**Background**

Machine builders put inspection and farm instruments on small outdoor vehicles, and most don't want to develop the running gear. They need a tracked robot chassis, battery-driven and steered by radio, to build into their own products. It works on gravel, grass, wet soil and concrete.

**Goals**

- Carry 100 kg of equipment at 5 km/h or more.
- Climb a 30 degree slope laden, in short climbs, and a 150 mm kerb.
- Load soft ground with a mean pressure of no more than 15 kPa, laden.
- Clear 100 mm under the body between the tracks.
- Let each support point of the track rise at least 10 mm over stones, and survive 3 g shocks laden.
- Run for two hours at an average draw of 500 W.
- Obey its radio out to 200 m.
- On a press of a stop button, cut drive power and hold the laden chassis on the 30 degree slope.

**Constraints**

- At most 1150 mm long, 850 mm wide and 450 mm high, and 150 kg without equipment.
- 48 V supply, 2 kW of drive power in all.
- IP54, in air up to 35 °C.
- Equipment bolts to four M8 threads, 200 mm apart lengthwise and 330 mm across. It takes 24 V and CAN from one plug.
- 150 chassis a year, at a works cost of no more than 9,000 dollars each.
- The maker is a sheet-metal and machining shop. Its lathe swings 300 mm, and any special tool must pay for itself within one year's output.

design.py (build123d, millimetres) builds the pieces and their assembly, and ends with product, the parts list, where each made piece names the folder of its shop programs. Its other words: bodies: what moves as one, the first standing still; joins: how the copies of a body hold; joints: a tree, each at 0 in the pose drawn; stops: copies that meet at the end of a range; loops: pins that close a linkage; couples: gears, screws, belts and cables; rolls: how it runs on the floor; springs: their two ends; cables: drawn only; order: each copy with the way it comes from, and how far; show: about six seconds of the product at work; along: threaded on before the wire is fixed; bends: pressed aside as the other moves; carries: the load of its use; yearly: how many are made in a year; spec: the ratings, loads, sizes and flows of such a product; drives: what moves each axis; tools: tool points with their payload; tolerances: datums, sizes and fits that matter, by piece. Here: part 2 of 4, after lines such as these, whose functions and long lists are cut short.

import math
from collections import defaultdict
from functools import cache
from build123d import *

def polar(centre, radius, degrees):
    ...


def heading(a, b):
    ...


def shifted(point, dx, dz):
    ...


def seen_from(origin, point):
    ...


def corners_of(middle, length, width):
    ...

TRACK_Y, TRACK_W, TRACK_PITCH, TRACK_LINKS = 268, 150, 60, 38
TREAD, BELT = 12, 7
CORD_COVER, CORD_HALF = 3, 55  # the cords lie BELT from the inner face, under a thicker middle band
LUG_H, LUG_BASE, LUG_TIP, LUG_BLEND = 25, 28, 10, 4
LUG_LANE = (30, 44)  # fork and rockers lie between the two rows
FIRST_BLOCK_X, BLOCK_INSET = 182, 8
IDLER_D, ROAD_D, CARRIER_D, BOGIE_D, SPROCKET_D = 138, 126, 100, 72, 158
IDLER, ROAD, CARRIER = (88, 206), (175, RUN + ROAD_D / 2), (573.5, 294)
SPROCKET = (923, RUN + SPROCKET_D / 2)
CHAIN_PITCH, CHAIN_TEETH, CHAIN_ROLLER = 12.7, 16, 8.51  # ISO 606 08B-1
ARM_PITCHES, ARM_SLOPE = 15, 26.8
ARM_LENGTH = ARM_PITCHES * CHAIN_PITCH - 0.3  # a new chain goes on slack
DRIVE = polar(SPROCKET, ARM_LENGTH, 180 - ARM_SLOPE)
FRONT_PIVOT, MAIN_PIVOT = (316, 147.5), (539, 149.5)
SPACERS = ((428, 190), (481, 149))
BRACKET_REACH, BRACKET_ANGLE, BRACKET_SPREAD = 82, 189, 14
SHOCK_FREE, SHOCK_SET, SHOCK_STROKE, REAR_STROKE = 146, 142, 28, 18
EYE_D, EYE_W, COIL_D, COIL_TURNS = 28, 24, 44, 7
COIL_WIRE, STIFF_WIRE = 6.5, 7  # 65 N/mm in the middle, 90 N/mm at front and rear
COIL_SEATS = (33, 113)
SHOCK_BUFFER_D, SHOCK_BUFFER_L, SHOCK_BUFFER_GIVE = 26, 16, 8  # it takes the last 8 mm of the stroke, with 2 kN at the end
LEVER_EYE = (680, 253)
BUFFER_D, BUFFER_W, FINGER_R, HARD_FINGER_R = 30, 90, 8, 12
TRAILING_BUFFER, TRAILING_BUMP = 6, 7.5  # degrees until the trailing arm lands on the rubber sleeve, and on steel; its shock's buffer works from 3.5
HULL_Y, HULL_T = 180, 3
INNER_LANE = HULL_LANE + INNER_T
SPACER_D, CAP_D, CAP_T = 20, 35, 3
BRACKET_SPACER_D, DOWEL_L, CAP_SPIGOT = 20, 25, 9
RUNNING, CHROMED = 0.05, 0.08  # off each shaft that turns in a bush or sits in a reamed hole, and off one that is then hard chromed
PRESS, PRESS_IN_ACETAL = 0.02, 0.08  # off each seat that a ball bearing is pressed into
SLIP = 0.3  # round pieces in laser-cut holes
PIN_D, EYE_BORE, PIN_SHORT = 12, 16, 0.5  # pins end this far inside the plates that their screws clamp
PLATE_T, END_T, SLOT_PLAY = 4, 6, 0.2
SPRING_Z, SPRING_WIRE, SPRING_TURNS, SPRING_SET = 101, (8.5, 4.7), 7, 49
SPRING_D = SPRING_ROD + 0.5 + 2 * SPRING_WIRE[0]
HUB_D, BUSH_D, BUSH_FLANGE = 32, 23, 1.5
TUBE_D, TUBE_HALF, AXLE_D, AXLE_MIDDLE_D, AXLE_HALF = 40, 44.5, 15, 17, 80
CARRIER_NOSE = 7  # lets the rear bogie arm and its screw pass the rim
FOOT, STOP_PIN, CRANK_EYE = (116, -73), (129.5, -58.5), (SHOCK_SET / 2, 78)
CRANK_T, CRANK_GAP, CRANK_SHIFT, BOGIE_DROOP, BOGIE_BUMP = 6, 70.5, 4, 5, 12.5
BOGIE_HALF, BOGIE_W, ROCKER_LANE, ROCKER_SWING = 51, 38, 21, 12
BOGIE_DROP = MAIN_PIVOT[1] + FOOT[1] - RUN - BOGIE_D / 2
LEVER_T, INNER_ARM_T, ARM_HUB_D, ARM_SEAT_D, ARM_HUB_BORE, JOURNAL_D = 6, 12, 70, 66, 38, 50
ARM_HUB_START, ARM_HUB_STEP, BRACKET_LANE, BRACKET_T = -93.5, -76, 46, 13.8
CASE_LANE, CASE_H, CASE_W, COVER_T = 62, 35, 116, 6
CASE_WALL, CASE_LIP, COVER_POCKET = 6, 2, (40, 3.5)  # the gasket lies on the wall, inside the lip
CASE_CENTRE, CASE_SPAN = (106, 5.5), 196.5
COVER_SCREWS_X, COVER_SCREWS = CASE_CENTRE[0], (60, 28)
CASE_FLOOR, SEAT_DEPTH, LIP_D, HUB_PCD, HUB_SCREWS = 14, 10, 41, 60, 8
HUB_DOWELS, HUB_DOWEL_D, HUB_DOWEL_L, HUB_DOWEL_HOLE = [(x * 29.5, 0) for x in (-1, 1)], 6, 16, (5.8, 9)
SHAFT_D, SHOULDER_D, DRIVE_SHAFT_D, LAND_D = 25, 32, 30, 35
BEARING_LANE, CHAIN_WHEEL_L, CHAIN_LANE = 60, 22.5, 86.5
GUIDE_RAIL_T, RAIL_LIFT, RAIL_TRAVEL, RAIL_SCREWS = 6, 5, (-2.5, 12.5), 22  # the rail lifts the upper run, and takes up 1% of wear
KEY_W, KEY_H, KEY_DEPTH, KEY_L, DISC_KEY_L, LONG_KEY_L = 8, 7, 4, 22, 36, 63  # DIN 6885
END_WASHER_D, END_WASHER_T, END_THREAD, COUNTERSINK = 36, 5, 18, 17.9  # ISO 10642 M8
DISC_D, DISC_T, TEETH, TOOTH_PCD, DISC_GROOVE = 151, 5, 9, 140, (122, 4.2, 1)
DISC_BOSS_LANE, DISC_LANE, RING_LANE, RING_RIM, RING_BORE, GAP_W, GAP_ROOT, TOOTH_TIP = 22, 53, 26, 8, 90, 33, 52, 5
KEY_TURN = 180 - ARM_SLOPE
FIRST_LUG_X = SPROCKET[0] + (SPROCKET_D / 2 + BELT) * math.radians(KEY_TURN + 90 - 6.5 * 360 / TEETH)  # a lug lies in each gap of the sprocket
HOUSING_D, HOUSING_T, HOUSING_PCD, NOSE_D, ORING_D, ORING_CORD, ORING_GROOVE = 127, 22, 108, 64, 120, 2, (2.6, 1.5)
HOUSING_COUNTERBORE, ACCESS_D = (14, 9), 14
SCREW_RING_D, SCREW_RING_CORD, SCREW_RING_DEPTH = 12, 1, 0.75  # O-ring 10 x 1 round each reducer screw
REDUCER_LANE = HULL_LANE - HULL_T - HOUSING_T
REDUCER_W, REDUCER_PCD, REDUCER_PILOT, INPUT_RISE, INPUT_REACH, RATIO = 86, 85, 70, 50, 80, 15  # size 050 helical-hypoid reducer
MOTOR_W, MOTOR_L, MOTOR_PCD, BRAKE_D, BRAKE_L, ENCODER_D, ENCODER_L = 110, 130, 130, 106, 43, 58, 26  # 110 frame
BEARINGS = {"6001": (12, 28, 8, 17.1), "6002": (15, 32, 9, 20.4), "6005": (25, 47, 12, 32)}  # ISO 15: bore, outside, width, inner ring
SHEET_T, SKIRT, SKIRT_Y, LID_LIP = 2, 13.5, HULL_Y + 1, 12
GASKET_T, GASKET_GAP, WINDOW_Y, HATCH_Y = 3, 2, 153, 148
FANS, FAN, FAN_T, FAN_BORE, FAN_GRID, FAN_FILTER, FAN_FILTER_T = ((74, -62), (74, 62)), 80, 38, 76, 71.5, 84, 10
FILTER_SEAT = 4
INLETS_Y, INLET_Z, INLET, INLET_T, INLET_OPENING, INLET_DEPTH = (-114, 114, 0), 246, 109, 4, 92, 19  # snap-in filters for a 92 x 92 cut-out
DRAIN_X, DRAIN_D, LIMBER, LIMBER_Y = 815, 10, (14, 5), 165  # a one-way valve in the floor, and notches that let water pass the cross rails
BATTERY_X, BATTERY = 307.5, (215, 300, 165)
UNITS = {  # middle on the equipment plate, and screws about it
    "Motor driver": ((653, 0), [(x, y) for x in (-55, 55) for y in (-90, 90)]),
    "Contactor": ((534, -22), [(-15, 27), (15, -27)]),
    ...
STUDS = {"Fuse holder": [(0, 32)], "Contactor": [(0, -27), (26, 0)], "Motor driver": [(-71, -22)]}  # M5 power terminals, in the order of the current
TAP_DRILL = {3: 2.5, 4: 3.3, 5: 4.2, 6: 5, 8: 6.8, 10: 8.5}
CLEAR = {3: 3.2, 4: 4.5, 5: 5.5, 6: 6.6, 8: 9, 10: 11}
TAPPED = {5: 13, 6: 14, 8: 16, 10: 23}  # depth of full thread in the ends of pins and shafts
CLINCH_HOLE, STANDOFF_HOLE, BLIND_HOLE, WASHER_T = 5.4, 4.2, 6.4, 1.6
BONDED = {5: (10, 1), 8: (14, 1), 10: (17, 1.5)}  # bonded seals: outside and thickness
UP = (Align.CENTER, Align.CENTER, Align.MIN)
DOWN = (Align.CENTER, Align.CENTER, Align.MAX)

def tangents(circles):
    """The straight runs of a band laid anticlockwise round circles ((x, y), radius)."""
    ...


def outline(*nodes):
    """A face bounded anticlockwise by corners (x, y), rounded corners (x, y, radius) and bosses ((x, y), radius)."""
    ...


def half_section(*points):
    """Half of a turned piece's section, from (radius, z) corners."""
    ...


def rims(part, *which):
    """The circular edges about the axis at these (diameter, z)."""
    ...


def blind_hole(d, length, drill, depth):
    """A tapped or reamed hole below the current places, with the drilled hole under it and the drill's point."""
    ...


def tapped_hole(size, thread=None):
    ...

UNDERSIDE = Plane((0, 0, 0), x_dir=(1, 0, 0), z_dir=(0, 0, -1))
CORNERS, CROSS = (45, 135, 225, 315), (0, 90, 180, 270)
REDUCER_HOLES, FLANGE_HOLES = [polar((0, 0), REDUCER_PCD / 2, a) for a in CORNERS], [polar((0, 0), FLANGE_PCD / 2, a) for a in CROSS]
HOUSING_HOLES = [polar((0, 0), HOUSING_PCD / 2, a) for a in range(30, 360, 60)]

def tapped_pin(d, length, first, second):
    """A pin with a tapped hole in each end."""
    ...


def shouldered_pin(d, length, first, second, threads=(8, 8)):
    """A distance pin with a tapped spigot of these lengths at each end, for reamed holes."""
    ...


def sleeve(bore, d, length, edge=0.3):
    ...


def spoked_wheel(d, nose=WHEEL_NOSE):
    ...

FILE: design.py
def make_idler_wheel():
    return spoked_wheel(IDLER_D)


def make_road_wheel():
    return spoked_wheel(ROAD_D)


def make_carrier_wheel():
    return spoked_wheel(CARRIER_D, CARRIER_NOSE)


# ---------------------------------------------------------------- bogies
def make_bogie_crank():
    """One plate of a bogie arm, about the main pivot: a leg down to the rocker and one up to the shock absorber.

    A frame spacer stops both arms: it lies in the throat between the legs of the front one, and over the tail of the rear one."""
    origin, slope = (0, 0), heading((0, 0), FOOT)
    x, z = seen_from(MAIN_PIVOT, SPACERS[1])
    spacer, half = heading(origin, (-x, z)), math.degrees(math.asin(SPACER_D / 2 / math.hypot(x, z)))
    bump, droop, rest = spacer - half - BOGIE_BUMP, spacer + half + BOGIE_DROOP, 180 - spacer + half + BOGIE_DROOP
    throat = [(*polar(origin, r, a), corner) for r, a, corner in ((72, bump, 20), (44, bump, 6), (44, droop, 6), (66, droop, 4))]
    tail = [(*polar(origin, r, a), corner) for r, a, corner in ((44, rest, 10), (65, rest, 2), (63, rest + 9, 4))]
    with BuildPart() as crank:
        with BuildSketch():
            add(outline(*tail, (3, -24, 20), (108, -88, 10), (130, -83, 10), (145, -45, 10), (100, -35, 30), *throat, (60, 40, 20), (CRANK_EYE, 15), (55, 70, 15)))
            with Locations(polar((0, 0), 98, slope)):
                SlotOverall(42, 8, rotation=slope, mode=Mode.SUBTRACT)
            Circle(BUSH_D / 2, mode=Mode.SUBTRACT)
            with Locations(FOOT, STOP_PIN, CRANK_EYE):
                Circle(PIN_D / 2, mode=Mode.SUBTRACT)
        extrude(amount=CRANK_T)
    return crank.part


def make_crank_pin():
    return shouldered_pin(EYE_BORE - CHROMED, CRANK_GAP, CRANK_T - PIN_SHORT, CRANK_T - PIN_SHORT)


def make_stop_pin():
    return tapped_pin(PIN_D - RUNNING, CRANK_GAP + 2 * CRANK_T, 8, 8)


ROCKER_BUSH_D, ROCKER_BUSH_FLANGE = 18, 1
STOP_ROOT, STOP_ROOT_R = 15, 6  # where the notch's flanks meet its floor, and their radius there


def make_rocker_plate():
    """The notch takes the stop pin, and sets the swing."""
    pin = seen_from(FOOT, STOP_PIN)
    notch = ROCKER_SWING + math.degrees(math.asin(PIN_D / 2 / math.hypot(*pin)))
    low, high = heading((0, 0), pin) - notch, heading((0, 0), pin) + notch
    notched = [(*polar((0, 0), r, a), corner) for r, a, corner in ((23, low, 1), (STOP_ROOT, low, STOP_ROOT_R), (STOP_ROOT, high, STOP_ROOT_R), (24, high, 2), (24, 180 - high, 8), (23, 180 - low, 20))]
    with BuildPart() as plate:
        with BuildSketch():
            add(outline((0, -21.5, 60), ((BOGIE_HALF, -BOGIE_DROP), 9), *notched, ((-BOGIE_HALF, -BOGIE_DROP), 9)))
            for way in (1, -1):
                add(outline(*[(way * x, y, 2) for x, y in ((11, -18.5), (39, -23), (39, -15.5), (19, -8))[::way]]), mode=Mode.SUBTRACT)
            Circle(ROCKER_BUSH_D / 2, mode=Mode.SUBTRACT)
            with Locations((-BOGIE_HALF, -BOGIE_DROP), (BOGIE_HALF, -BOGIE_DROP)):
                Circle(PIN_D / 2, mode=Mode.SUBTRACT)
        extrude(amount=PLATE_T)
    return plate.part


BOGIE_AXLE_D, BOGIE_AXLE_L = PIN_D - 0.03, 2 * (ROCKER_LANE + PLATE_T - PIN_SHORT)


def make_bogie_axle():
    return tapped_pin(BOGIE_AXLE_D, BOGIE_AXLE_L, 8, 8)


def make_bearing_spacer():
    return sleeve(PIN_D + 0.2, 17, BOGIE_W - 2 * BEARINGS["6001"][2])


BOGIE_BORE = 22


def make_bogie_wheel():
    seat, width = BEARINGS["6001"][1] - PRESS_IN_ACETAL, BEARINGS["6001"][2]
    with BuildPart() as wheel:
        revolve(half_section((seat / 2, 0), (BOGIE_D / 2, 0), (BOGIE_D / 2, BOGIE_W), (seat / 2, BOGIE_W), (seat / 2, BOGIE_W - width), (BOGIE_BORE / 2, BOGIE_W - width), (BOGIE_BORE / 2, width), (seat / 2, width)), Axis.Z)
        chamfer(rims(wheel, (BOGIE_D, 0), (BOGIE_D, BOGIE_W)), 1.5)
        chamfer(rims(wheel, (seat, 0), (seat, BOGIE_W)), 0.5)
    return wheel.part


# ---------------------------------------------------------------- trailing arm and final drive
HUB_HOLES = [polar((0, 0), HUB_PCD / 2, (k + 0.5) * 360 / HUB_SCREWS) for k in range(HUB_SCREWS)]
INNER_JOURNAL_D, OUTER_JOURNAL_D = JOURNAL_D - 2 * RUNNING, ARM_HUB_D - 2 * RUNNING
THRUST_LANE, HUB_LEAD_IN, HUB_RELIEF_D, HUB_RELIEF_LANE = BRACKET_LANE - 0.2, 0.5, 42, BEARING_LANE - 2


def make_arm_hub():
    """Lanes are its z. It swings in a bush at each end, the inner arm is welded against its shoulder, and the drive shaft runs through it.

    Both journals, the thrust face, the outer end and its bearing seat are finished once the arm is welded and stress-relieved."""
    body, journal, seat = ARM_HUB_D / 2, OUTER_JOURNAL_D / 2, BEARINGS["6005"][1] / 2
    inner, thrust, relief = INNER_JOURNAL_D / 2, THRUST_LANE, HUB_RELIEF_D / 2
    with BuildPart() as hub:
        revolve(half_section((ARM_HUB_BORE / 2, ARM_HUB_START), (inner, ARM_HUB_START), (inner, ARM_HUB_STEP), (ARM_SEAT_D / 2, ARM_HUB_STEP), (ARM_SEAT_D / 2, -CASE_LANE), (body, -CASE_LANE),
                             (body, thrust - 4), (body + 4, thrust - 4), (body + 4, thrust), (journal, thrust),
                             (journal, CASE_LANE), (seat, CASE_LANE), (seat, BEARING_LANE), (relief, BEARING_LANE), (relief, HUB_RELIEF_LANE), (ARM_HUB_BORE / 2, HUB_RELIEF_LANE)), Axis.Z)
        chamfer(rims(hub, (2 * inner, ARM_HUB_START), (ARM_SEAT_D, ARM_HUB_STEP), (ARM_HUB_D, -CASE_LANE), (2 * journal, CASE_LANE), (2 * seat, CASE_LANE)), HUB_LEAD_IN)
        with Locations((0, 0, CASE_LANE)):
            with Locations(HUB_HOLES):
                tapped_hole(5)
            with Locations(HUB_DOWELS):
                blind_hole(HUB_DOWEL_D, HUB_DOWEL_HOLE[1] - 0.5, *HUB_DOWEL_HOLE)
    return hub.part


LEVER_UNDER, LEVER_MOUTH = 92, 26  # the lever is open under the tube, to pass the middle coil and its pin at full bump


def make_carrier_lever():
    """About the drive axis: it carries the carrier wheel and the rear shock absorber, and its finger lands on the bump stop."""
    wheel, eye = seen_from(DRIVE, CARRIER), seen_from(DRIVE, LEVER_EYE)
    apart = 2 * math.degrees(math.asin((BUFFER_D / 2 + FINGER_R) / 2 / BRACKET_REACH))
    finger = polar((0, 0), BRACKET_REACH, BRACKET_ANGLE + BRACKET_SPREAD - apart - TRAILING_BUFFER)
    with BuildPart() as lever:
        with BuildSketch():
            add(outline(((0, 0), 43), (wheel, 25), (wheel[0] - 19, LEVER_UNDER, 2), (-135, LEVER_UNDER, 15), (-105, 62, 10), (-66, 46, 8), (-62, 22, 10), (finger, FINGER_R), (-46, -9, 8)))
            for at, d in (((0, 0), ARM_HUB_D + SLIP), (wheel, TUBE_D + SLOT_PLAY), (eye, PIN_D)):
                with Locations(at):
                    Circle(d / 2, mode=Mode.SUBTRACT)
            with Locations(wheel):
                Rectangle(LEVER_MOUTH, TUBE_D / 2, align=(Align.CENTER, Align.MAX), mode=Mode.SUBTRACT)
            with Locations(HOUSING_HOLES[2]):  # lets a key reach the housing's screw behind it
                Circle(ACCESS_D / 2, mode=Mode.SUBTRACT)
        extrude(amount=LEVER_T)
    return lever.part


INNER_SEAT_DEPTH = SEAT_DEPTH + 0.5  # leaves the sprocket shaft its end play; cut after welding, from the hub's end face


def make_left_inner_arm():
    """x runs from the drive shaft to the sprocket shaft; its finger lands on the bare bracket spacer, and ends the bump."""
    apart = math.degrees(math.asin((BRACKET_SPACER_D / 2 + HARD_FINGER_R) / BRACKET_REACH))
    finger = ARM_SLOPE + BRACKET_ANGLE + BRACKET_SPREAD - apart - TRAILING_BUMP
    with BuildPart() as arm:
        with BuildSketch() as blank:
            add(outline(((0, 0), 45), (75, -20, 40), (140, -18, 40), ((ARM_LENGTH, 0), 33), (140, 18, 40), (75, 20, 40)))
            SlotCenterPoint(polar((0, 0), BRACKET_REACH / 2, finger), polar((0, 0), BRACKET_REACH, finger), 2 * HARD_FINGER_R)
            fillet(blank.vertices().sort_by_distance((*polar((0, 0), 45, finger), 0))[:2], 8)
            for at, d in (((0, 0), ARM_SEAT_D + SLIP), ((ARM_LENGTH, 0), LIP_D), (polar((0, 0), HOUSING_PCD / 2, heading((0, 0), HOUSING_HOLES[-1]) + ARM_SLOPE), ACCESS_D)):
                with Locations(at):
                    Circle(d / 2, mode=Mode.SUBTRACT)
        extrude(amount=INNER_ARM_T)
        with Locations((ARM_LENGTH, 0, INNER_ARM_T)):
            Hole(BEARINGS["6005"][1] / 2, INNER_SEAT_DEPTH)
    return arm.part


def make_right_inner_arm():
    with BuildPart() as arm:
        add(make_left_inner_arm())
        mirror(about=Plane.XZ, mode=Mode.REPLACE)
    return arm.part


POST_W, HUB_COUNTERBORE = 16, (9.5, 5)
PAD_H = CHAIN_LANE - GUIDE_RAIL_T / 2 - CASE_LANE
COVER_HOLES, RAIL_HOLES = corners_of((COVER_SCREWS_X, 0), *COVER_SCREWS), [(COVER_SCREWS_X + x * RAIL_SCREWS / 2, 0) for x in (-1, 1)]


def case_outline(inset=0):
    return outline(*[(shifted(CASE_CENTRE, x * CASE_SPAN / 2, 0), CASE_W / 2 - inset) for x in (-1, 1)])


def case_posts():
    """They take the cover's screws, and guide the chain rail between them."""
    return [outline(*[(p, POST_W / 2) for p in pair]) for pair in (COVER_HOLES[:2], COVER_HOLES[2:])]


def case_pad():
    return outline(*[(COVER_HOLES[k], POST_W / 2) for k in (0, 2, 3, 1)])


def make_left_chain_case():
    """x runs from the drive shaft to the sprocket shaft."""
    shafts = [(0, 0), (ARM_LENGTH, 0)]
    with BuildPart() as case:
        with BuildSketch():
            add(case_outline())
        extrude(amount=CASE_H)
        for inset, floor, standing in ((CASE_LIP, CASE_H - GASKET_GAP, case_posts()), (CASE_WALL, PAD_H, case_posts()), (CASE_WALL, CASE_FLOOR, case_pad())):
            with BuildSketch(Plane.XY.offset(floor)):  # gasket rebate, and room for rail and chain
                add(case_outline(inset))
                add(standing, mode=Mode.SUBTRACT)
            extrude(amount=CASE_H, mode=Mode.SUBTRACT)
        with Locations(shafts):  # bearing seats
            Cylinder((BEARINGS["6005"][1] - PRESS) / 2, SEAT_DEPTH, align=UP, mode=Mode.SUBTRACT)
            Cylinder(LIP_D / 2, CASE_FLOOR, align=UP, mode=Mode.SUBTRACT)
        with Locations((0, 0, CASE_FLOOR)):
            with Locations(HUB_HOLES):
                CounterBoreHole(CLEAR[5] / 2, HUB_COUNTERBORE[0] / 2, HUB_COUNTERBORE[1], CASE_FLOOR)
            with Locations(HUB_DOWELS):
                Hole(HUB_DOWEL_D / 2, CASE_FLOOR)
        for places, top, size in ((COVER_HOLES, CASE_H, 8), (RAIL_HOLES, PAD_H, 6)):
            with Locations(*[(*p, top) for p in places]):
                tapped_hole(size)
    return case.part


def make_right_chain_case():
    with BuildPart() as case:
        add(make_left_chain_case())
        mirror(about=Plane.XZ, mode=Mode.REPLACE)
    return case.part


def cover_pockets():
    """Over the shaft ends, whichever way round the cover lies."""
    return [outline(*[((way * x, 0), COVER_POCKET[0] / 2) for x in (ARM_LENGTH - COVER_SCREWS_X, COVER_SCREWS_X)]) for way in (-1, 1)]


def cover_blank():
    """About the middle of its screws."""
    with BuildPart() as blank:
        with BuildSketch():
            with Locations((-COVER_SCREWS_X, 0)):
                add(case_outline())
            with GridLocations(*COVER_SCREWS, 2, 2):
                Circle(CLEAR[8] / 2, mode=Mode.SUBTRACT)
        extrude(amount=COVER_T)
    return blank.part


def make_chain_cover():
    with BuildPart() as cover:
        add(cover_blank())
        with BuildSketch():
            add(cover_pockets())
        extrude(amount=COVER_POCKET[1], mode=Mode.SUBTRACT)
    return cover.part


def make_chain_gasket():
    """Narrow closed-cell foam, squeezed by a third: it lifts the cover's ends by no more than 0.15."""
    with BuildPart() as gasket:
        with BuildSketch():
            add(case_outline(CASE_LIP))
            add(case_outline(CASE_WALL), mode=Mode.SUBTRACT)
        extrude(amount=GASKET_T)
    return gasket.part


CHAIN_R = CHAIN_PITCH / 2 / math.sin(math.pi / CHAIN_TEETH)
RAIL_BLEND, RAIL_UNDERSIDE = 20, 24.5
RAIL_ARCS = [(x, CHAIN_R - CHAIN_ROLLER / 2 + RAIL_LIFT - RAIL_BLEND) for x in (141.5, 53)]


def make_chain_rail():
    """The rollers of the upper run ride on its head; it is pushed up until the lower run is just free, and clamped."""
    left, right = [COVER_SCREWS_X + x * ((COVER_SCREWS[0] - POST_W) / 2 - SLOT_PLAY) for x in (-1, 1)]
    with BuildPart() as rail:
        with BuildSketch():
            add(outline((left, -22, 3), (right, -22, 3), (right, RAIL_UNDERSIDE, 5), (157, RAIL_UNDERSIDE, 1), (157, 28, 1), *[(at, RAIL_BLEND) for at in RAIL_ARCS],
                        (38, 28, 1), (38, RAIL_UNDERSIDE, 1), (left, RAIL_UNDERSIDE, 5)))
            with Locations([shifted(p, 0, -sum(RAIL_TRAVEL) / 2) for p in RAIL_HOLES]):
                SlotCenterToCenter(RAIL_TRAVEL[1] - RAIL_TRAVEL[0], CLEAR[6], rotation=90, mode=Mode.SUBTRACT)
        extrude(amount=GUIDE_RAIL_T)
    return rail.part


WEAR_STRIP = (130, 3, 17)


def make_wear_strip():
    with BuildPart() as strip:
        with Locations(shifted(CASE_CENTRE, 0, CASE_WALL - CASE_W / 2)):
            Box(*WEAR_STRIP, align=(Align.CENTER, Align.MIN, Align.MIN))
    return strip.part


HOUSING_L, SEAL_D, SEAL_W, HOUSING_BUSH_D, HOUSING_BUSH_L, HOUSING_THROAT = INNER_LANE - REDUCER_LANE, 47, 7, 55, 12, 40
SEAL_FLOOR, PILOT_DEPTH = HOUSING_L - HOUSING_BUSH_L - 2, 3.5


def housing_blank():
    nose, bush_floor = NOSE_D - RUNNING, HOUSING_L - HOUSING_BUSH_L
    with BuildPart() as blank:
        revolve(half_section((REDUCER_PILOT / 2, 0), (HOUSING_D / 2, 0), (HOUSING_D / 2, HOUSING_T), (nose / 2, HOUSING_T), (nose / 2, HOUSING_L), (HOUSING_BUSH_D / 2, HOUSING_L), (HOUSING_BUSH_D / 2, bush_floor),
                             (HOUSING_THROAT / 2, bush_floor), (HOUSING_THROAT / 2, SEAL_FLOOR), (SEAL_D / 2, SEAL_FLOOR), (SEAL_D / 2, PILOT_DEPTH), (REDUCER_PILOT / 2, PILOT_DEPTH)), Axis.Z)
        chamfer(rims(blank, (REDUCER_PILOT, 0), (HOUSING_D, 0), (HOUSING_D, HOUSING_T), (nose, HOUSING_L), (HOUSING_BUSH_D, HOUSING_L), (SEAL_D, PILOT_DEPTH)), 0.5)
    return blank.part

def make_drive_housing():
    """Screwed to the reducer on the bench, and to the hull's wall from outside; it takes the lip seal and the inner bush of the arm hub.

    One O-ring encloses its nose and screws at the wall, and a small one closes each screw hole at the reducer."""
    with BuildPart() as housing:
        add(housing_blank())
        with BuildSketch(Plane.XY.offset(HOUSING_T)):
            Circle((ORING_D + ORING_GROOVE[0]) / 2)
            Circle((ORING_D - ORING_GROOVE[0]) / 2, mode=Mode.SUBTRACT)
        extrude(amount=-ORING_GROOVE[1], mode=Mode.SUBTRACT)
        with Locations((0, 0, HOUSING_T)):
            with Locations(REDUCER_HOLES):
                CounterBoreHole(CLEAR[8] / 2, HOUSING_COUNTERBORE[0] / 2, HOUSING_COUNTERBORE[1], HOUSING_T)
            with Locations(HOUSING_HOLES):
                tapped_hole(6)
        with Locations(REDUCER_HOLES):
            Cylinder(SCREW_RING_D / 2, SCREW_RING_DEPTH, align=UP, mode=Mode.SUBTRACT)
    return housing.part


WHEEL_LANE = BEARING_LANE + BEARINGS["6005"][2]
WASHER_LANE = WHEEL_LANE + CHAIN_WHEEL_L
SHAFT_END, REDUCER_MIDDLE, DISC_KEY_LANE = WASHER_LANE - PIN_SHORT, REDUCER_LANE - REDUCER_W / 2, (DISC_BOSS_LANE + BEARING_LANE) / 2
LAND = (REDUCER_LANE + PILOT_DEPTH + 6, ARM_HUB_START + 1.5)  # the lip seal's track, behind an 18 degree lead-in
WHEEL_KEYWAY = (WHEEL_LANE + KEY_L / 2, KEY_L + KEY_W)  # open at the shaft's end
DRIVE_KEYWAYS = {1: [(REDUCER_MIDDLE, LONG_KEY_L), WHEEL_KEYWAY], -1: [WHEEL_KEYWAY]}
SPROCKET_KEYWAYS = dict.fromkeys((1, -1), [(-DISC_KEY_LANE, DISC_KEY_L), (DISC_KEY_LANE, DISC_KEY_L), WHEEL_KEYWAY])


def keyed_shaft(start, middle, keyways):
    """Lanes are its z; middle: the (radius, lane) corners between its two seats; keyways: (lane, length) on the +x and the -x side."""
    r = SHAFT_D / 2
    with BuildPart() as shaft:
        revolve(half_section((0, start), (r, start), (r, middle[0][1]), *middle, (r, middle[-1][1]), (r, SHAFT_END), (0, SHAFT_END)), Axis.Z)
        chamfer(rims(shaft, (SHAFT_D, start), (SHAFT_D, SHAFT_END), (2 * middle[-1][0], middle[-1][1])), 0.5)
        for side, slots in keyways.items():
            with BuildSketch(Plane.YZ.offset(side * (r - KEY_DEPTH))):
                for lane, length in slots:
                    with Locations((0, lane)):
                        SlotOverall(length, KEY_W, rotation=90)
            extrude(amount=side * KEY_DEPTH, mode=Mode.SUBTRACT)
        with Locations((0, 0, SHAFT_END)):
            tapped_hole(8, END_THREAD)
    return shaft.part


def make_drive_shaft():
    land, r = LAND_D / 2, DRIVE_SHAFT_D / 2
    return keyed_shaft(REDUCER_LANE - REDUCER_W - 3, [(land - 2, REDUCER_LANE + PILOT_DEPTH), (land, LAND[0]), (land, LAND[1]), (r, LAND[1] + 5), (r, BEARING_LANE)], DRIVE_KEYWAYS)


def make_sprocket_shaft():
    start = PIN_SHORT - WHEEL_LANE
    with BuildPart() as shaft:
        add(keyed_shaft(start, [(SHOULDER_D / 2, -DISC_BOSS_LANE), (SHOULDER_D / 2, DISC_BOSS_LANE)], SPROCKET_KEYWAYS))
        chamfer(rims(shaft, (SHOULDER_D, -DISC_BOSS_LANE)), 0.5)
        with Locations(UNDERSIDE.offset(-start)):
            tapped_hole(8, END_THREAD)
    return shaft.part


def make_end_washer():
    """Clamps all that sits on a shaft's end against its shoulder."""
    r, hole = END_WASHER_D / 2, CLEAR[8] / 2
    with BuildPart() as washer:
        revolve(half_section((hole, 0), (r, 0), (r, END_WASHER_T), (COUNTERSINK / 2, END_WASHER_T), (hole, END_WASHER_T - COUNTERSINK / 2 + hole)), Axis.Z)
        chamfer(rims(washer, (END_WASHER_D, 0), (END_WASHER_D, END_WASHER_T)), 0.5)
    return washer.part


KEYWAY_TO = SHAFT_D / 2 + 3.3  # DIN 6885


def disc_blank():
    """Lanes are its z; the ring is centred on its spigot."""
    face, spigot = DISC_LANE + DISC_T, (RING_BORE - 2 * RUNNING) / 2
    with BuildPart() as blank:
        revolve(half_section((SHAFT_D / 2, DISC_BOSS_LANE), (24, DISC_BOSS_LANE), (24, DISC_LANE - 4), (spigot, DISC_LANE - 4), (spigot, DISC_LANE), (DISC_D / 2, DISC_LANE), (DISC_D / 2, face),
                             (17, face), (17, BEARING_LANE), (SHAFT_D / 2, BEARING_LANE)), Axis.Z)
        chamfer(rims(blank, (DISC_D, face), (2 * spigot, DISC_LANE - 4), (48, DISC_BOSS_LANE), (SHAFT_D, DISC_BOSS_LANE)), 0.5)
    return blank.part


def make_sprocket_disc():
    with BuildPart() as disc:
        add(disc_blank())
        with PolarLocations(TOOTH_PCD / 2, TEETH):
            Hole(CLEAR[5] / 2)
        with BuildSketch(Plane.XY.offset(DISC_LANE + DISC_T)):
            Circle((DISC_GROOVE[0] + DISC_GROOVE[1]) / 2)
            Circle((DISC_GROOVE[0] - DISC_GROOVE[1]) / 2, mode=Mode.SUBTRACT)
        extrude(amount=-DISC_GROOVE[2], mode=Mode.SUBTRACT)
        Box(2 * KEYWAY_TO, KEY_W, BEARING_LANE, align=UP, mode=Mode.SUBTRACT)  # two keyways
    return disc.part


def ring_blank():
    return sleeve(RING_BORE, SPROCKET_D, DISC_LANE - RING_LANE, 0.5)


def tooth_gap():
    """Room for a lug to roll in and out; the tips of the teeth are rounded where they meet its flank."""
    half, rim = GAP_W / 2, SPROCKET_D / 2 + 0.1
    blend = math.asin((half + TOOTH_TIP) / (rim - TOOTH_TIP))
    tip = ((rim - half * math.sin(blend)) / math.cos(blend), half)
    beyond = polar(tip, 20, 90 + math.degrees(blend))
    side = [(*tip, TOOTH_TIP), (*beyond, 7), (*shifted(beyond, 30, 0), 7)]
    return Rot(0, 0, 180 / TEETH) * outline(((GAP_ROOT + half, 0), half), *[(x, -y, r) for x, y, r in side], *side[::-1])


def make_sprocket_ring():
    """Its teeth drive one row of lugs, and its rim carries the track and guides it."""
    width, gap = DISC_LANE - RING_LANE, tooth_gap()
    with BuildPart() as ring:
        add(ring_blank())
        with BuildSketch():
            with PolarLocations(0, TEETH):
                add(gap)
        extrude(amount=width - RING_RIM, mode=Mode.SUBTRACT)
        with PolarLocations(TOOTH_PCD / 2, TEETH):
            with Locations((0, 0, width)):
                CounterBoreHole(TAP_DRILL[5] / 2, 5 / 2, TAPPED[5], width)
    return ring.part


# ---------------------------------------------------------------- bought: track, shock absorbers, chain
TRACK_WHEELS = [(ROAD, ROAD_D / 2), (SPROCKET, SPROCKET_D / 2), (CARRIER, CARRIER_D / 2), (IDLER, IDLER_D / 2)]


def band(wheels, outside):
    return outline(*[(at, r + outside) for at, r in wheels])


@cache
def track_stations(first_x):
    """A place at each pitch of the track, the first on the lower run at first_x: x along the cords, y inward."""
    runs = tangents([(at, r + BELT) for at, r in TRACK_WHEELS])
    path = []
    for (a, b), (c, _) in zip(runs, runs[1:] + runs[:1]):
        path += [Edge.make_line(a, b), Edge.make_tangent_arc(b, b - a, c)]
    loop, places = sum(e.length for e in path), []
    for k in range(TRACK_LINKS):
        along, i = (first_x - ROAD[0] + k * loop / TRACK_LINKS) % loop, 0
        while along > path[i].length:
            along, i = along - path[i].length, i + 1
        way = path[i].tangent_at(along / path[i].length)
        places.append(Location(path[i].position_at(along / path[i].length), heading((0, 0), (way.X, way.Y))))
    return places


def make_track():
    lug = outline((-LUG_BASE / 2, BELT - 1), (LUG_BASE / 2, BELT - 1), (LUG_TIP / 2, BELT + LUG_H, LUG_BLEND), (-LUG_TIP / 2, BELT + LUG_H, LUG_BLEND))
    block, bar = [outline((-tip / 2, -TREAD), (tip / 2, -TREAD), (root / 2, 3), (-root / 2, 3)) for tip, root in ((20, 28), (8, 13))]
    rows = [(lug, FIRST_LUG_X, LUG_LANE), (block, FIRST_BLOCK_X, (8, TRACK_W / 2 - BLOCK_INSET)), (bar, FIRST_BLOCK_X + TRACK_PITCH / 2, (22, TRACK_W / 2))]
    with BuildPart() as track:
        with BuildSketch():
            add(band(TRACK_WHEELS, BELT))
            add(band(TRACK_WHEELS, 0), mode=Mode.SUBTRACT)
        extrude(amount=TRACK_W / 2, both=True)
        with BuildSketch():
            add(band(TRACK_WHEELS, BELT + CORD_COVER))
            add(band(TRACK_WHEELS, BELT / 2), mode=Mode.SUBTRACT)
        extrude(amount=CORD_HALF, both=True)
        for section, first_x, (near, far) in rows:
            with BuildSketch(Plane.XY.offset(near), Plane.XY.offset(-far)):
                with Locations(track_stations(first_x)):
                    add(section)
            extrude(amount=far - near)
    return track.part


SHOCK_ROD_D, GLAND_L, PISTON_L = 10, 8, 8


def damper_places(stroke):
    """Along a shock absorber as it stands: the floor of its cylinder, and the ends of its piston and of its gland."""
    droop = SHOCK_FREE - SHOCK_SET
    bump = stroke - droop
    top = COIL_SEATS[1] - SHOCK_BUFFER_L + SHOCK_BUFFER_GIVE - bump
    piston = top - GLAND_L - droop - PISTON_L
    return piston - bump, (piston, piston + PISTON_L), (top - GLAND_L, top)


def make_shock_body(stroke=SHOCK_STROKE):
    seat, (floor, _, gland) = COIL_SEATS[0], damper_places(stroke)
    with BuildPart() as body:
        revolve(half_section((0, 9), (11, 9), (13, 14), (13, seat - 5), (COIL_D / 2, seat - 5), (COIL_D / 2, seat), (13, seat), (13, gland[1]), (5.05, gland[1]),
                             (5.05, gland[0]), (10.05, gland[0]), (10.05, floor), (0, floor)), Axis.Z)
        with BuildSketch(Plane.XY.offset(seat)):  # notches of the preload collar
            with PolarLocations(COIL_D / 2, 8, 22.5):
                Rectangle(4, 5)
        extrude(amount=-5, mode=Mode.SUBTRACT)
        with Locations((-13, 0, 18)):  # rebound adjuster
            Box(6, 10, 12)
        Cylinder(EYE_D / 2, EYE_W, rotation=(90, 0, 0))
        Cylinder(EYE_BORE / 2, EYE_W, rotation=(90, 0, 0), mode=Mode.SUBTRACT)
    return body.part


def make_shock_rod(stroke=SHOCK_STROKE):
    seat, piston, r = COIL_SEATS[1], damper_places(stroke)[1], SHOCK_ROD_D / 2
    with BuildPart() as rod:
        revolve(half_section((0, piston[0]), (10, piston[0]), (10, piston[1]), (r, piston[1]), (r, seat), (COIL_D / 2, seat), (COIL_D / 2, seat + 4),
                             (17, seat + 5), (17, seat + 12), (11, seat + 14), (11, SHOCK_SET - 9), (0, SHOCK_SET - 9)), Axis.Z)
        with Locations((0, 0, SHOCK_SET)):
            Cylinder(EYE_D / 2, EYE_W, rotation=(90, 0, 0))
            Cylinder(EYE_BORE / 2, EYE_W, rotation=(90, 0, 0), mode=Mode.SUBTRACT)
    return rod.part


def make_shock_buffer():
    return sleeve(SHOCK_ROD_D, SHOCK_BUFFER_D, SHOCK_BUFFER_L, 2)


def coil_spring(d, wire, turns, length):
    """wire: its diameter, or the width and thickness of a flat one."""
    flat = isinstance(wire, tuple)
    with BuildPart() as spring:
        with BuildLine():
            coil = Helix((length - 1) / turns, length - 1, (d - (wire[0] if flat else wire)) / 2, center=(0, 0, 0.5))
        with BuildSketch(Plane(coil @ 0, x_dir=(1, 0, 0), z_dir=coil % 0)):
            RectangleRounded(*wire, 1.5) if flat else Circle(wire / 2)
        sweep(is_frenet=True)
        Box(2 * d, 2 * d, length, align=UP, mode=Mode.INTERSECT)  # ground ends
    return spring.part


def make_shock_spring(wire=COIL_WIRE):
    return coil_spring(COIL_D, wire, COIL_TURNS, COIL_SEATS[1] - COIL_SEATS[0])


def make_tension_spring():
    return coil_spring(SPRING_D, SPRING_WIRE, SPRING_TURNS, SPRING_SET)


def make_chain():
    wheels = [((0, 0), CHAIN_R), ((ARM_LENGTH, 0), CHAIN_R)]
    rollers = [polar(at, CHAIN_R, start + k * 360 / CHAIN_TEETH) for (at, _), start in zip(wheels, (90, -90)) for k in range(CHAIN_TEETH // 2 + 1)]
    guides = wheels + [(at, RAIL_BLEND + CHAIN_ROLLER / 2 + 0.03) for at in RAIL_ARCS]
    upper = Wire.make_polygon([(ARM_LENGTH, CHAIN_R), *[p for run in tangents(guides)[1:] for p in run][1:-1], (0, CHAIN_R)], close=False)
    rollers += [p for k in range(1, ARM_PITCHES) for p in ((k * ARM_LENGTH / ARM_PITCHES, -CHAIN_R), upper @ (k / ARM_PITCHES))]
    with BuildPart() as chain:
        with BuildSketch(Plane.XY.offset(3.9), Plane.XY.offset(-7.1)):
            add(band(guides, 4.4))
            add(band(guides, -4.4), mode=Mode.SUBTRACT)
            with Locations(rollers):
                Circle(5.9)
        extrude(amount=3.2)
        with Locations(rollers):
            Cylinder(CHAIN_ROLLER / 2, 7.8)
    return chain.part


CHAIN_HUB_D, CHAIN_STEP_D, CHAIN_STEP_L = 45, LIP_D - 3, CASE_LANE + CASE_FLOOR + 1 - WHEEL_LANE  # the step passes the case's lip, and bears on the inner ring


def make_chain_wheel():
    with BuildPart() as wheel:
        with BuildSketch(Plane.XY.offset(CHAIN_LANE - WHEEL_LANE)):
            Circle(CHAIN_R + 2.4)
            with PolarLocations(CHAIN_R, CHAIN_TEETH, 90):
                Circle(CHAIN_ROLLER / 2 + 0.03, mode=Mode.SUBTRACT)
            with PolarLocations(CHAIN_R + 3.2, CHAIN_TEETH, 90):
                Circle(5.6, mode=Mode.SUBTRACT)
        extrude(amount=3.6, both=True)
        Cylinder(CHAIN_STEP_D / 2, CHAIN_WHEEL_L, align=UP)
        with Locations((0, 0, CHAIN_WHEEL_L)):
            Cylinder(CHAIN_HUB_D / 2, CHAIN_WHEEL_L - CHAIN_STEP_L, align=DOWN)
        Hole(SHAFT_D / 2)
        Box(2 * KEYWAY_TO, KEY_W, CHAIN_WHEEL_L, align=UP, mode=Mode.SUBTRACT)
    return wheel.part


# ---------------------------------------------------------------- bought: reducer and motor
INPUT_AXIS = Plane((-INPUT_REACH, INPUT_RISE, 0), x_dir=(0, 1, 0), z_dir=(1, 0, 0))
REDUCER_THREAD, MOTOR_FLANGE_T, MOTOR_PILOT, MOTOR_SHAFT = 15, 12, 95, 19
MOTOR_SCREWS = [polar((0, 0), MOTOR_PCD / 2, a) for a in CORNERS]


def make_reducer_case():
    with BuildPart() as case:
        with BuildSketch():
            add(outline((-60, -60, 20), (60, -60, 20), (60, 84, 8), (-60, 84, 8)))
        extrude(amount=REDUCER_W / 2 - 6, both=True)
        Cylinder(100 / 2, REDUCER_W)
        Cylinder(REDUCER_PILOT / 2, REDUCER_W + 6)
        with Locations(INPUT_AXIS):
            Box(MOTOR_W, MOTOR_W, MOTOR_FLANGE_T + 2, align=UP)
            Cylinder(34, 24, align=UP)
            Cylinder(MOTOR_PILOT / 2, 4, align=UP, mode=Mode.SUBTRACT)
            Cylinder(15.1, 130, align=UP, mode=Mode.SUBTRACT)
            with Locations((0, 0, 130)):
                Cylinder(18.1, 12, align=DOWN, mode=Mode.SUBTRACT)
            with Locations(MOTOR_SCREWS):
                Cylinder(8 / 2, MOTOR_FLANGE_T + 2, align=UP, mode=Mode.SUBTRACT)
        Cylinder(20.1, REDUCER_W + 6, mode=Mode.SUBTRACT)
        Cylinder(36, 24.4, mode=Mode.SUBTRACT)
        with Locations(Plane.XY.offset(REDUCER_W / 2), UNDERSIDE.offset(REDUCER_W / 2)):
            with Locations(REDUCER_HOLES):
                Cylinder(8 / 2, REDUCER_THREAD, align=DOWN, mode=Mode.SUBTRACT)
    return case.part


def make_reducer_wheel():
    with BuildPart() as wheel:
        Cylinder(20, REDUCER_W + 6)
        Cylinder(34.5, 24)
        Hole(SHAFT_D / 2)
        Box(KEYWAY_TO, KEY_W, REDUCER_W + 6, align=(Align.MIN, Align.CENTER, Align.CENTER), mode=Mode.SUBTRACT)
    return wheel.part


def make_reducer_pinion():
    with BuildPart() as pinion:
        with Locations((0, 0, 5)):
            Cylinder(15, 124.8, align=UP)
        with Locations((0, 0, 129.8)):  # thrust bearing
            Cylinder(18, 11.6, align=DOWN)
        Cylinder(MOTOR_SHAFT / 2, 42, align=UP, mode=Mode.SUBTRACT)
        Box(12.3, 6, 42, align=(Align.MIN, Align.CENTER, Align.MIN), mode=Mode.SUBTRACT)
    return pinion.part


def make_motor_stator():
    with BuildPart() as motor:
        Box(MOTOR_W, MOTOR_W, MOTOR_FLANGE_T, align=DOWN)
        with BuildSketch():
            RegularPolygon(MOTOR_W / 2, 8, major_radius=False, rotation=22.5)
        extrude(amount=-MOTOR_L)
        Cylinder(MOTOR_PILOT / 2, 3.5, align=UP)
        with Locations(MOTOR_SCREWS):
            Hole(CLEAR[8] / 2)
        Hole(MOTOR_SHAFT / 2 + 0.1)
        with Locations((0, 0, -MOTOR_L / 2)):
            Cylinder(30.5, 60.4, mode=Mode.SUBTRACT)
    return motor.part


def make_motor_rotor():
    with BuildPart() as rotor:
        with Locations((0, 0, 40)):
            Cylinder(MOTOR_SHAFT / 2, 40 + MOTOR_L, align=DOWN)
            Box(12, 6, 32, align=(Align.MIN, Align.CENTER, Align.MAX))
        with Locations((0, 0, -MOTOR_L / 2)):
            Cylinder(30, 60)
        with Locations((0, 0, -MOTOR_L)):
            Cylinder(6, BRAKE_L + ENCODER_L - 6, align=DOWN)
    return rotor.part


def make_motor_brake():
    return sleeve(12.2, BRAKE_D, BRAKE_L, 1)


def make_motor_encoder():
    with BuildPart() as encoder:
        Cylinder(ENCODER_D / 2, ENCODER_L, align=DOWN)
        chamfer(rims(encoder, (ENCODER_D, -ENCODER_L)), 2)
        Cylinder(6.1, ENCODER_L - 4, align=DOWN, mode=Mode.SUBTRACT)
    return encoder.part


# ---------------------------------------------------------------- bought: electrics
STUD_Z, TAB_T = 27, 3  # height of the power terminals above the equipment plate, and thickness of the units' feet
STUD_TOP, STUD_THREAD = STUD_Z + 6, 10
ENCODER_Y = 52  # of the driver's feedback sockets
POLES, POLE_H, CHARGE_Y = {"plus": (92, -125), "minus": (92, 10)}, 9, 25  # the battery's terminals and charging plug


def make_battery():
    with BuildPart() as battery:
        with BuildSketch():
            RectangleRounded(*BATTERY[:2], 8)
        extrude(amount=BATTERY[2])
        with Locations(*[(*p, BATTERY[2]) for p in POLES.values()]):
            Cylinder(7, POLE_H, align=UP)
        with Locations((BATTERY[0] / 2, CHARGE_Y, 40)):  # charging plug
            Box(16, 18, 12)
        with BuildSketch(Plane.YZ):  # carrying handle
            with Locations((0, BATTERY[2])):
                RectangleRounded(106, 64, 14)
                RectangleRounded(96, 54, 9, mode=Mode.SUBTRACT)
        extrude(amount=25 / 2, both=True)
    return battery.part


def footed_unit(name, body, foot, terminals):
    """A boxed unit on a foot with screw holes; terminals are (middle, size) blocks."""
    with BuildPart() as unit:
        with BuildSketch():
            RectangleRounded(*foot, 3)
            with Locations(UNITS[name][1]):
                Circle(CLEAR[4] / 2, mode=Mode.SUBTRACT)
        extrude(amount=TAB_T)
        with BuildSketch():
            RectangleRounded(*body[:2], 2)
        extrude(amount=body[2])
        for middle, size in terminals:
            with Locations(middle):
                Box(*size)
        for at in STUDS.get(name, ()):
            with Locations((*at, STUD_TOP)):
                Hole(5 / 2, STUD_THREAD)
    return unit.part


def make_motor_driver():
    front = [((-70, y, STUD_Z), (14, 12, 12)) for y in (-22, 10)] + [((-47, 54, 50), (8, 14, 6))]
    rear = [((65, s * 22, 22), (12, 30, 16)) for s in (-1, 1)] + [((65, s * ENCODER_Y, 34), (8, 18, 10)) for s in (-1, 1)]
    return footed_unit("Motor driver", (130, 168, 50), (130, 190), front + rear)


def make_contactor():
    return footed_unit("Contactor", (40, 42, 52), (42, 66), [((0, -26, STUD_Z), (12, 14, 12)), ((25, 0, STUD_Z), (14, 12, 12)), ((-10, 0, 52), (10, 12, 6))])


def make_fuse_holder():
    return footed_unit("Fuse holder", (26, 52, 34), (48, 30), [((0, 31, STUD_Z), (12, 14, 12)), ((-13, -18, STUD_Z), (8, 12, 12)), ((13, -18, STUD_Z), (6, 8, 8))])


def make_converter():
    return footed_unit("Converter", (70, 32, 24), (96, 32), [((35, 0, 18), (6, 22, 8)), ((-25, 0, 24), (12, 12, 6)), ((10, 0, 24), (10, 16, 6))])


def make_receiver():
    return footed_unit("Receiver", (46, 28, 16), (76, 20), [((23, 0, 11), (6, 6, 6)), ((-15, 0, 16), (8, 10, 6))])


UNIT_DEPTH, STUD_L = 32, 15  # of the 22 mm units and the coax jack behind the panel's face
STUD_D, TNC_D, TNC_L, TNC_PITCH, JACK_FLANGE = 12.7, 11.1, 9, 0.907, (18, 2)  # TNC to IEC 61169-17: 1/2-28 UNEF in the panel, 7/16-28 UNEF for the plug
SEAL_T, SEAL_SET = 1.5, 1.2  # the flat seal under each unit's head, free and squeezed


def panel_unit(head, d=22, depth=UNIT_DEPTH):
    """A round unit: its head in front of the panel, from (radius, z) corners, and its threaded barrel behind."""
    with BuildPart() as unit:
        revolve(half_section((0, -depth), (d / 2 - 2, -depth), (d / 2 - 2, -14), (d / 2, -14), (d / 2, 0), *head, (0, head[-1][1])), Axis.Z)
    return unit.part


def make_stop_button():
    return panel_unit([(15, 0), (15, 4), (10, 5), (10, 11), (20, 11), (20, 17), (16, 21), (8, 22)])


def make_key_switch():
    with BuildPart() as switch:
        add(panel_unit([(14, 0), (14, 3), (12, 6)]))
        with Locations((0, 0, 6)):
            Box(9, 2, 8, mode=Mode.SUBTRACT)
    return switch.part


def make_socket():
    return panel_unit([(15, 0), (15, 3), (12, 3), (12, 6), (14, 6), (14, 17), (13, 18)])


def make_fan():
    """Its rotor is drawn as one with its frame"""
    with BuildPart() as fan:
        with BuildSketch():
            RectangleRounded(FAN, FAN, 4)
            Circle(FAN_BORE / 2, mode=Mode.SUBTRACT)
            with GridLocations(FAN_GRID, FAN_GRID, 2, 2):
                Circle(CLEAR[4] / 2, mode=Mode.SUBTRACT)
        extrude(amount=FAN_T)
        with PolarLocations(0, 2, 45, 180):  # struts
            Box(FAN_BORE + 2, 3, 3, align=UP)
        Cylinder(18, FAN_T - 2, align=UP)
        with PolarLocations(26, 7):  # blades
            with Locations((0, 0, FAN_T / 2 + 1)):
                Box(20, 1.5, 26, rotation=(35, 0, 0))
    return fan.part


def louvres(size, t, opening, depth):
    """A louvred frame with a foamed-on seal; the mat behind the louvres is drawn as one with it"""
    with BuildPart() as louvre:
        with BuildSketch():
            RectangleRounded(size, size, 5)
        extrude(amount=t)
        with BuildSketch(Plane.XY.offset(t)):
            with GridLocations(10, 0, int(opening // 10), 1):
                Rectangle(7, opening)
        extrude(amount=-depth, mode=Mode.SUBTRACT)
    return louvre.part


def make_fan_filter():
    with BuildPart() as outlet:
        add(louvres(FAN_FILTER, FAN_FILTER_T, 60, FILTER_SEAT))
        with Locations((0, 0, FAN_FILTER_T)):
            with GridLocations(FAN_GRID, FAN_GRID, 2, 2):
                CounterBoreHole(CLEAR[4] / 2, 8.4 / 2, FAN_FILTER_T - FILTER_SEAT)
    return outlet.part


def make_inlet_filter():
    """Its box passes the bulkhead, and a barb on two of its walls catches behind it."""
    box, barb = INLET_OPENING - 0.5, 0.75
    with BuildPart() as inlet:
        add(louvres(INLET, INLET_T, INLET_OPENING - 10, INLET_T - 1))
        with BuildSketch():
            RectangleRounded(box, box, 3)
            RectangleRounded(box - 3, box - 3, 1.5, mode=Mode.SUBTRACT)
        extrude(amount=-INLET_DEPTH)
        with BuildSketch(Plane.XZ):
            for s in (-1, 1):
                add(outline(*[(s * x, z) for x, z in ((box / 2, -SHEET_T), (box / 2, -SHEET_T - 5), (box / 2 + barb, -SHEET_T))[::s]]))
        extrude(amount=10, both=True)
    return inlet.part


def make_drain_valve():
    """A grommet whose lip lies on the floor, and whose flap, drawn shut, opens downward."""
    r = DRAIN_D / 2
    with BuildPart() as valve:
        revolve(half_section((0, -HULL_T - 0.8), (r + 3, -HULL_T - 0.8), (r + 3, -HULL_T), (r, -HULL_T), (r, 0), (r + 0.7, 0), (r - 0.3, 1), (r - 1.5, 1), (r - 1.5, -HULL_T), (0, -HULL_T)), Axis.Z)
    return valve.part


def make_coax_jack():
    r, t = JACK_FLANGE[0] / 2, JACK_FLANGE[1]
    return panel_unit([(r, 0), (r, t), (TNC_D / 2, t), (TNC_D / 2, t + TNC_L)], STUD_D, STUD_L)


def make_aerial():
    """Wholly outside the steel hull: it screws on to the coax jack, and seats on its flange."""
    r, t = JACK_FLANGE[0] / 2 + 0.5, JACK_FLANGE[1]
    with BuildPart() as aerial:
        revolve(half_section((0, t + TNC_L + 1), (TNC_D / 2, t + TNC_L + 1), (TNC_D / 2, t), (r, t), (r, 0), (20, 0), (20, 6), (17, 17), (10, 19), (0, 19)), Axis.Z)
    return aerial.part


# ---------------------------------------------------------------- bought: standard parts
HEADS = {  # across, high, key
    "ISO7380": {3: (5.7, 1.65, 2), 4: (7.6, 2.2, 2.5), 5: (9.5, 2.75, 3), 6: (10.5, 3.3, 4), 8: (14, 4.4, 5)},
    "ISO7380-2": {8: (17.8, 4.4, 5)},
    "ISO10642": {8: (COUNTERSINK, 0, 5)},
    "low head": {5: (9, 1.5, 3)},
    "ISO4762": {4: (7, 4, 3), 5: (8.5, 5, 4), 8: (13, 8, 6), 10: (16, 10, 8)},
    "ISO4017": {6: (10, 4, 0), 8: (13, 5.3, 0), 10: (16, 6.4, 0)},
    "DIN6921": {8: (13, 8.1, 0)},
}
FLANGE_NUT_H, HEX_FLANGE = 9.4, [(0, 0), (9, 0), (9, 1.2), (6, 2.8), (0, 2.8)]  # M8 to DIN 6926 and DIN 6921


def make_screw(standard, size, length):
    across, high, key = HEADS[standard][size]
    with BuildPart() as screw:
        if not key:
            with BuildSketch():
                RegularPolygon(across / 2, 6, major_radius=False)
            extrude(amount=high)
            if standard == "DIN6921":
                revolve(half_section(*HEX_FLANGE), Axis.Z)
        else:
            r = across / 2
            crown = {"ISO7380": [(r, 0), (r, 0.2 * high), (0.8 * r, 0.7 * high), (0.48 * r, high)],
                     "ISO7380-2": [(r, 0), (r, 0.3 * high), (0.76 * r, 0.35 * high), (0.6 * r, 0.78 * high), (0.38 * r, high)],
                     "ISO10642": [(r, 0)]}.get(standard, [(r, 0), (r, high - size / 12), (r - size / 12, high)])
            revolve(half_section((0, -r * (standard == "ISO10642")), *crown, (0, high)), Axis.Z)
        Cylinder(size / 2, length, align=DOWN)
        if key:
            with BuildSketch(Plane.XY.offset(high)):
                RegularPolygon(key / 2, 6, major_radius=False)
            extrude(amount=-0.55 * (high or size * 0.7), mode=Mode.SUBTRACT)
        chamfer(rims(screw, (size, -length)), min(0.6, 0.12 * size))
    return screw.part


def make_nut(size, across, high, collar=0):
    with BuildPart() as nut:
        with BuildSketch():
            RegularPolygon(across / 2, 6, major_radius=False)
        extrude(amount=high)
        if collar:
            with Locations((0, 0, high)):
                Cone(0.47 * across, 0.4 * across, collar, align=UP)
        Hole(size / 2)
    return nut.part


def make_flange_nut():
    with BuildPart() as nut:
        add(make_nut(8, 13, FLANGE_NUT_H - 2, 2))
        revolve(half_section(*HEX_FLANGE), Axis.Z)
        Hole(8 / 2)
    return nut.part


def make_inner_ring(number):
    bore, _, width, ring = BEARINGS[number]
    return sleeve(bore, ring, width, 0)


def make_outer_ring(number):
    """With balls and seals, which lie 0.3 below its faces."""
    bore, d, width, ring = BEARINGS[number]
    a, b = ring / 2 + 0.1, (d - ring + bore) / 2
    with BuildPart() as outer:
        revolve(half_section((a, 0.3), (b, 0.3), (b, 0), (d / 2, 0), (d / 2, width), (b, width), (b, width - 0.3), (a, width - 0.3)), Axis.Z)
    return outer.part


def make_flanged_bush(bore, d, length, flange_d, flange, lead_in=0.4):
    """The flange stands on z = 0, the sleeve below it."""
    with BuildPart() as bush:
        revolve(half_section((bore / 2, -length), (d / 2, -length), (d / 2, 0), (flange_d / 2, 0), (flange_d / 2, flange), (bore / 2, flange)), Axis.Z)
        if lead_in:
            chamfer(rims(bush, (bore, -length), (bore, flange)), lead_in)
    return bush.part


def make_key(length, form="A"):
    with BuildPart() as key:
        with BuildSketch(Plane.YZ.offset(SHAFT_D / 2 - KEY_DEPTH)):
            (SlotOverall if form == "A" else Rectangle)(length, KEY_W, rotation=90)
        extrude(amount=KEY_H)
    return key.part


def make_hub_dowel():
    with BuildPart() as dowel:
        Cylinder(HUB_DOWEL_D / 2, HUB_DOWEL_L, align=UP)
        chamfer(dowel.edges().filter_by(GeomType.CIRCLE), 0.6)
    return dowel.part


def make_lip_seal():
    r, lip = SEAL_D / 2, LAND_D / 2
    with BuildPart() as seal:
        revolve(half_section((r, 0), (r, SEAL_W), (lip + 1, SEAL_W), (lip - 0.3, 3), (lip + 1, 1.5), (lip + 2.3, 5), (r - 1.8, 5), (r - 1.8, 0)), Axis.Z)
    return seal.part


def make_o_ring(d, cord):
    with BuildPart() as ring:
        Torus(d / 2, cord / 2)
    return ring.part


def make_bonded_seal(size):
    return sleeve(size + 0.7, *BONDED[size], 0)


BLIND_SHANK, BLIND_THREAD = 1.4, 8


def make_blind_nut():
    """Its collar stands on z = 0, its shank below it."""
    r, floor = BLIND_HOLE / 2, BLIND_THREAD - BLIND_SHANK + 1.5
    with BuildPart() as nut:
        revolve(half_section((2.5, -BLIND_SHANK), (r, -BLIND_SHANK), (r, 0), (4.35, 0), (4.35, 2), (r, 2), (r, 9.8), (0, 9.8), (0, floor), (2.5, floor)), Axis.Z)
    return nut.part


CLIP_H = 7  # from the wall to the cable's middle


def make_cable_clip():
    with BuildPart() as clip:
        Box(19, 19, 2, align=UP)
        with BuildSketch(Plane.YZ):
            with Locations((0, CLIP_H)):
                Circle(5)
                Rectangle(8, CLIP_H, align=(Align.CENTER, Align.MAX))
                Circle(3.1, mode=Mode.SUBTRACT)
        extrude(amount=2.5, both=True)
    return clip.part


def make_clinch_nut():
    return make_flanged_bush(4, CLINCH_HOLE, 0.9, 7.9, 2, 0)


# ---------------------------------------------------------------- where each copy goes
PLACES, BODIES = defaultdict(list), defaultdict(list, frame=[])
JOINS, JOINTS, STOPS, LOOPS, COUPLES, SPRINGS, BENDS, DRIVES, ROLLERS = ([] for _ in range(9))
ABOVE, BELOW, AHEAD, BEHIND = (0, 0, 1), (0, 0, -1), (-1, 0, 0), (1, 0, 0)
KEY_WAY = (math.cos(math.radians(KEY_TURN)), 0, math.sin(math.radians(KEY_TURN)))


def fit(piece, body, place):
    """Sets a copy of a piece on a body, and gives the copy's name."""
    PLACES[piece].append(place)
    BODIES[body].append(f"{piece}-{len(PLACES[piece])}")
    return BODIES[body][-1]


def copies(piece, shape):
    return [place * shape for place in PLACES[piece]]


def join(how, copy, *others):
    JOINS.extend([copy, other, how] for other in others)


def times(way, length):
    return [length * w for w in way]


def put(what, way=None, travel=0, **more):
    step = {"put": [what] if isinstance(what, str) else list(what), **more}
    return {**step, "from": list(way), "travel": travel} if way else step


def aside(name, steps, way=None, travel=0, **more):
    """Steps that build a group on the bench and then put it in."""
    return [{"group": name, "steps": steps}, put("@" + name, way, travel, **more)]

def on(plane, x, y, z=0, flipped=False):
    return plane.location * Location((x, y, z), (180 * flipped, 0, 0))


def on_arm(x, y):
    """A place in the chain case, in the side view."""
    return polar(polar(DRIVE, x, -ARM_SLOPE), y, 90 - ARM_SLOPE)


def swing(pivot, eye, anchor, length):
    """Degrees that an arm turns until its shock absorber is that long."""
    a, b = math.dist(pivot, eye), math.dist(pivot, anchor)
    corner = lambda c: math.degrees(math.acos((a * a + b * b - c * c) / (2 * a * b)))
    return round(corner(SHOCK_SET) - corner(length), 2)


class TrackUnit:
    """One side of the robot: s is -1 on the left and 1 on the right."""

    def __init__(self, side, s):
        self.side, self.s = side, s
        self.outside, self.inside = (0, s, 0), (0, -s, 0)
        self.track = fit("Track", "frame", self.flat((0, 0), 0))
        self.wheels, self.outer_wheels = [], []

    def body(self, name):
        return name if name == "frame" else f"{self.side} {name}"

    def point(self, at, lane=0):
        return [at[0], self.s * (TRACK_Y + lane), at[1]]

    def way(self, sign):
        return (0, self.s * sign, 0)

    def flat(self, at, lane, t=0, turn=0, hand=1):
        """For a plate of thickness t that begins at this lane; hand -1 turns it over, front to back."""
        x, y, z = self.point(at, lane + t / 2)
        return Plane((x, y + hand * t / 2, z), x_dir=(hand * math.cos(math.radians(turn)), 0, math.sin(math.radians(turn))), z_dir=(0, -hand, 0)).location

    def axial(self, at, lane, sign=1, turn=0):
        """For a round piece whose z points outward (sign 1) or inward from this lane."""
        return Plane(self.point(at, lane), x_dir=(math.cos(math.radians(turn)), 0, math.sin(math.radians(turn))), z_dir=self.way(sign)).location

    def along(self, piece, body, at, lane, sign=1, turn=0):
        return fit(piece, self.body(body), self.axial(at, lane, sign, turn))

    def plate(self, piece, body, at, lane, t, turn=0, hand=1):
        return fit(piece, self.body(body), self.flat(at, lane, t, turn, hand))

    def lengthwise(self, piece, body, x, lane, z, sign=1):
        return fit(piece, self.body(body), Plane(self.point((x, z), lane), x_dir=(0, sign, 0), z_dir=(sign, 0, 0)).location)

    def hinge(self, name, parent, at, sense=-1, **more):
        JOINTS.append({"name": self.body(name), "type": "hinge", "on": self.body(parent), "moves": self.body(name), "at": self.point(at), "axis": [0, sense, 0], **more})

    def stop(self, name, at, *between):
        STOPS.append({"joint": self.body(name), "at": at, "between": list(between)})

    def bearing(self, number, at, lane, sign, shaft_body, seat_body):
        return [self.along(f"Bearing {number} inner ring", shaft_body, at, lane, sign), self.along(f"Bearing {number} outer ring", seat_body, at, lane, sign)]

    def shock(self, name, first, first_eye, second, second_eye, lane=0, kind="Shock"):
        """A coil-over between two bodies; gives its body, rod, spring and buffer."""
        slope = heading(first_eye, second_eye)
        c, s = polar((0, 0), 1, slope)
        place = Plane(self.point(first_eye, lane), x_dir=(s, 0, -c), z_dir=(c, 0, s)).location
        body, rod = self.body(name), self.body(name + " rod")
        parts = [fit(f"{kind} body", body, place), fit(f"{kind} rod", rod, place), fit(f"{kind} spring", body, place * Pos(0, 0, COIL_SEATS[0])),
                 fit(f"{kind} buffer", rod, place * Pos(0, 0, COIL_SEATS[1] - SHOCK_BUFFER_L))]
        BENDS.append([parts[3], parts[0]])
        self.hinge(name, first, first_eye)
        JOINTS.append({"name": rod, "type": "slide", "on": body, "moves": rod, "at": self.point(first_eye, lane), "axis": [c, 0, s]})
        LOOPS.append({"between": [rod, self.body(second)], "at": self.point(second_eye, lane), "axis": [0, 1, 0]})
        seats = [self.point(polar(first_eye, d, slope), lane) for d in COIL_SEATS]
        SPRINGS.append({"copy": parts[2], "from": [body, seats[0]], "to": [rod, seats[1]]})
        return parts

    def sprung(self, name, parent, pivot, sense, eye, anchor, shock, bump=None, **more):
        """An arm that swings up (positive) against a shock absorber, to the ends of its stroke or to a stop: (degrees, copy, copy)."""
        ends = [stop or (swing(pivot, eye, anchor, length), *shock[:2]) for stop, length in ((None, SHOCK_FREE), (bump, SHOCK_FREE - SHOCK_STROKE))]
        self.hinge(name, parent, pivot, sense, range=[end[0] for end in ends], holds_by="load", **more)
        for end in ends:
            self.stop(name, *end)
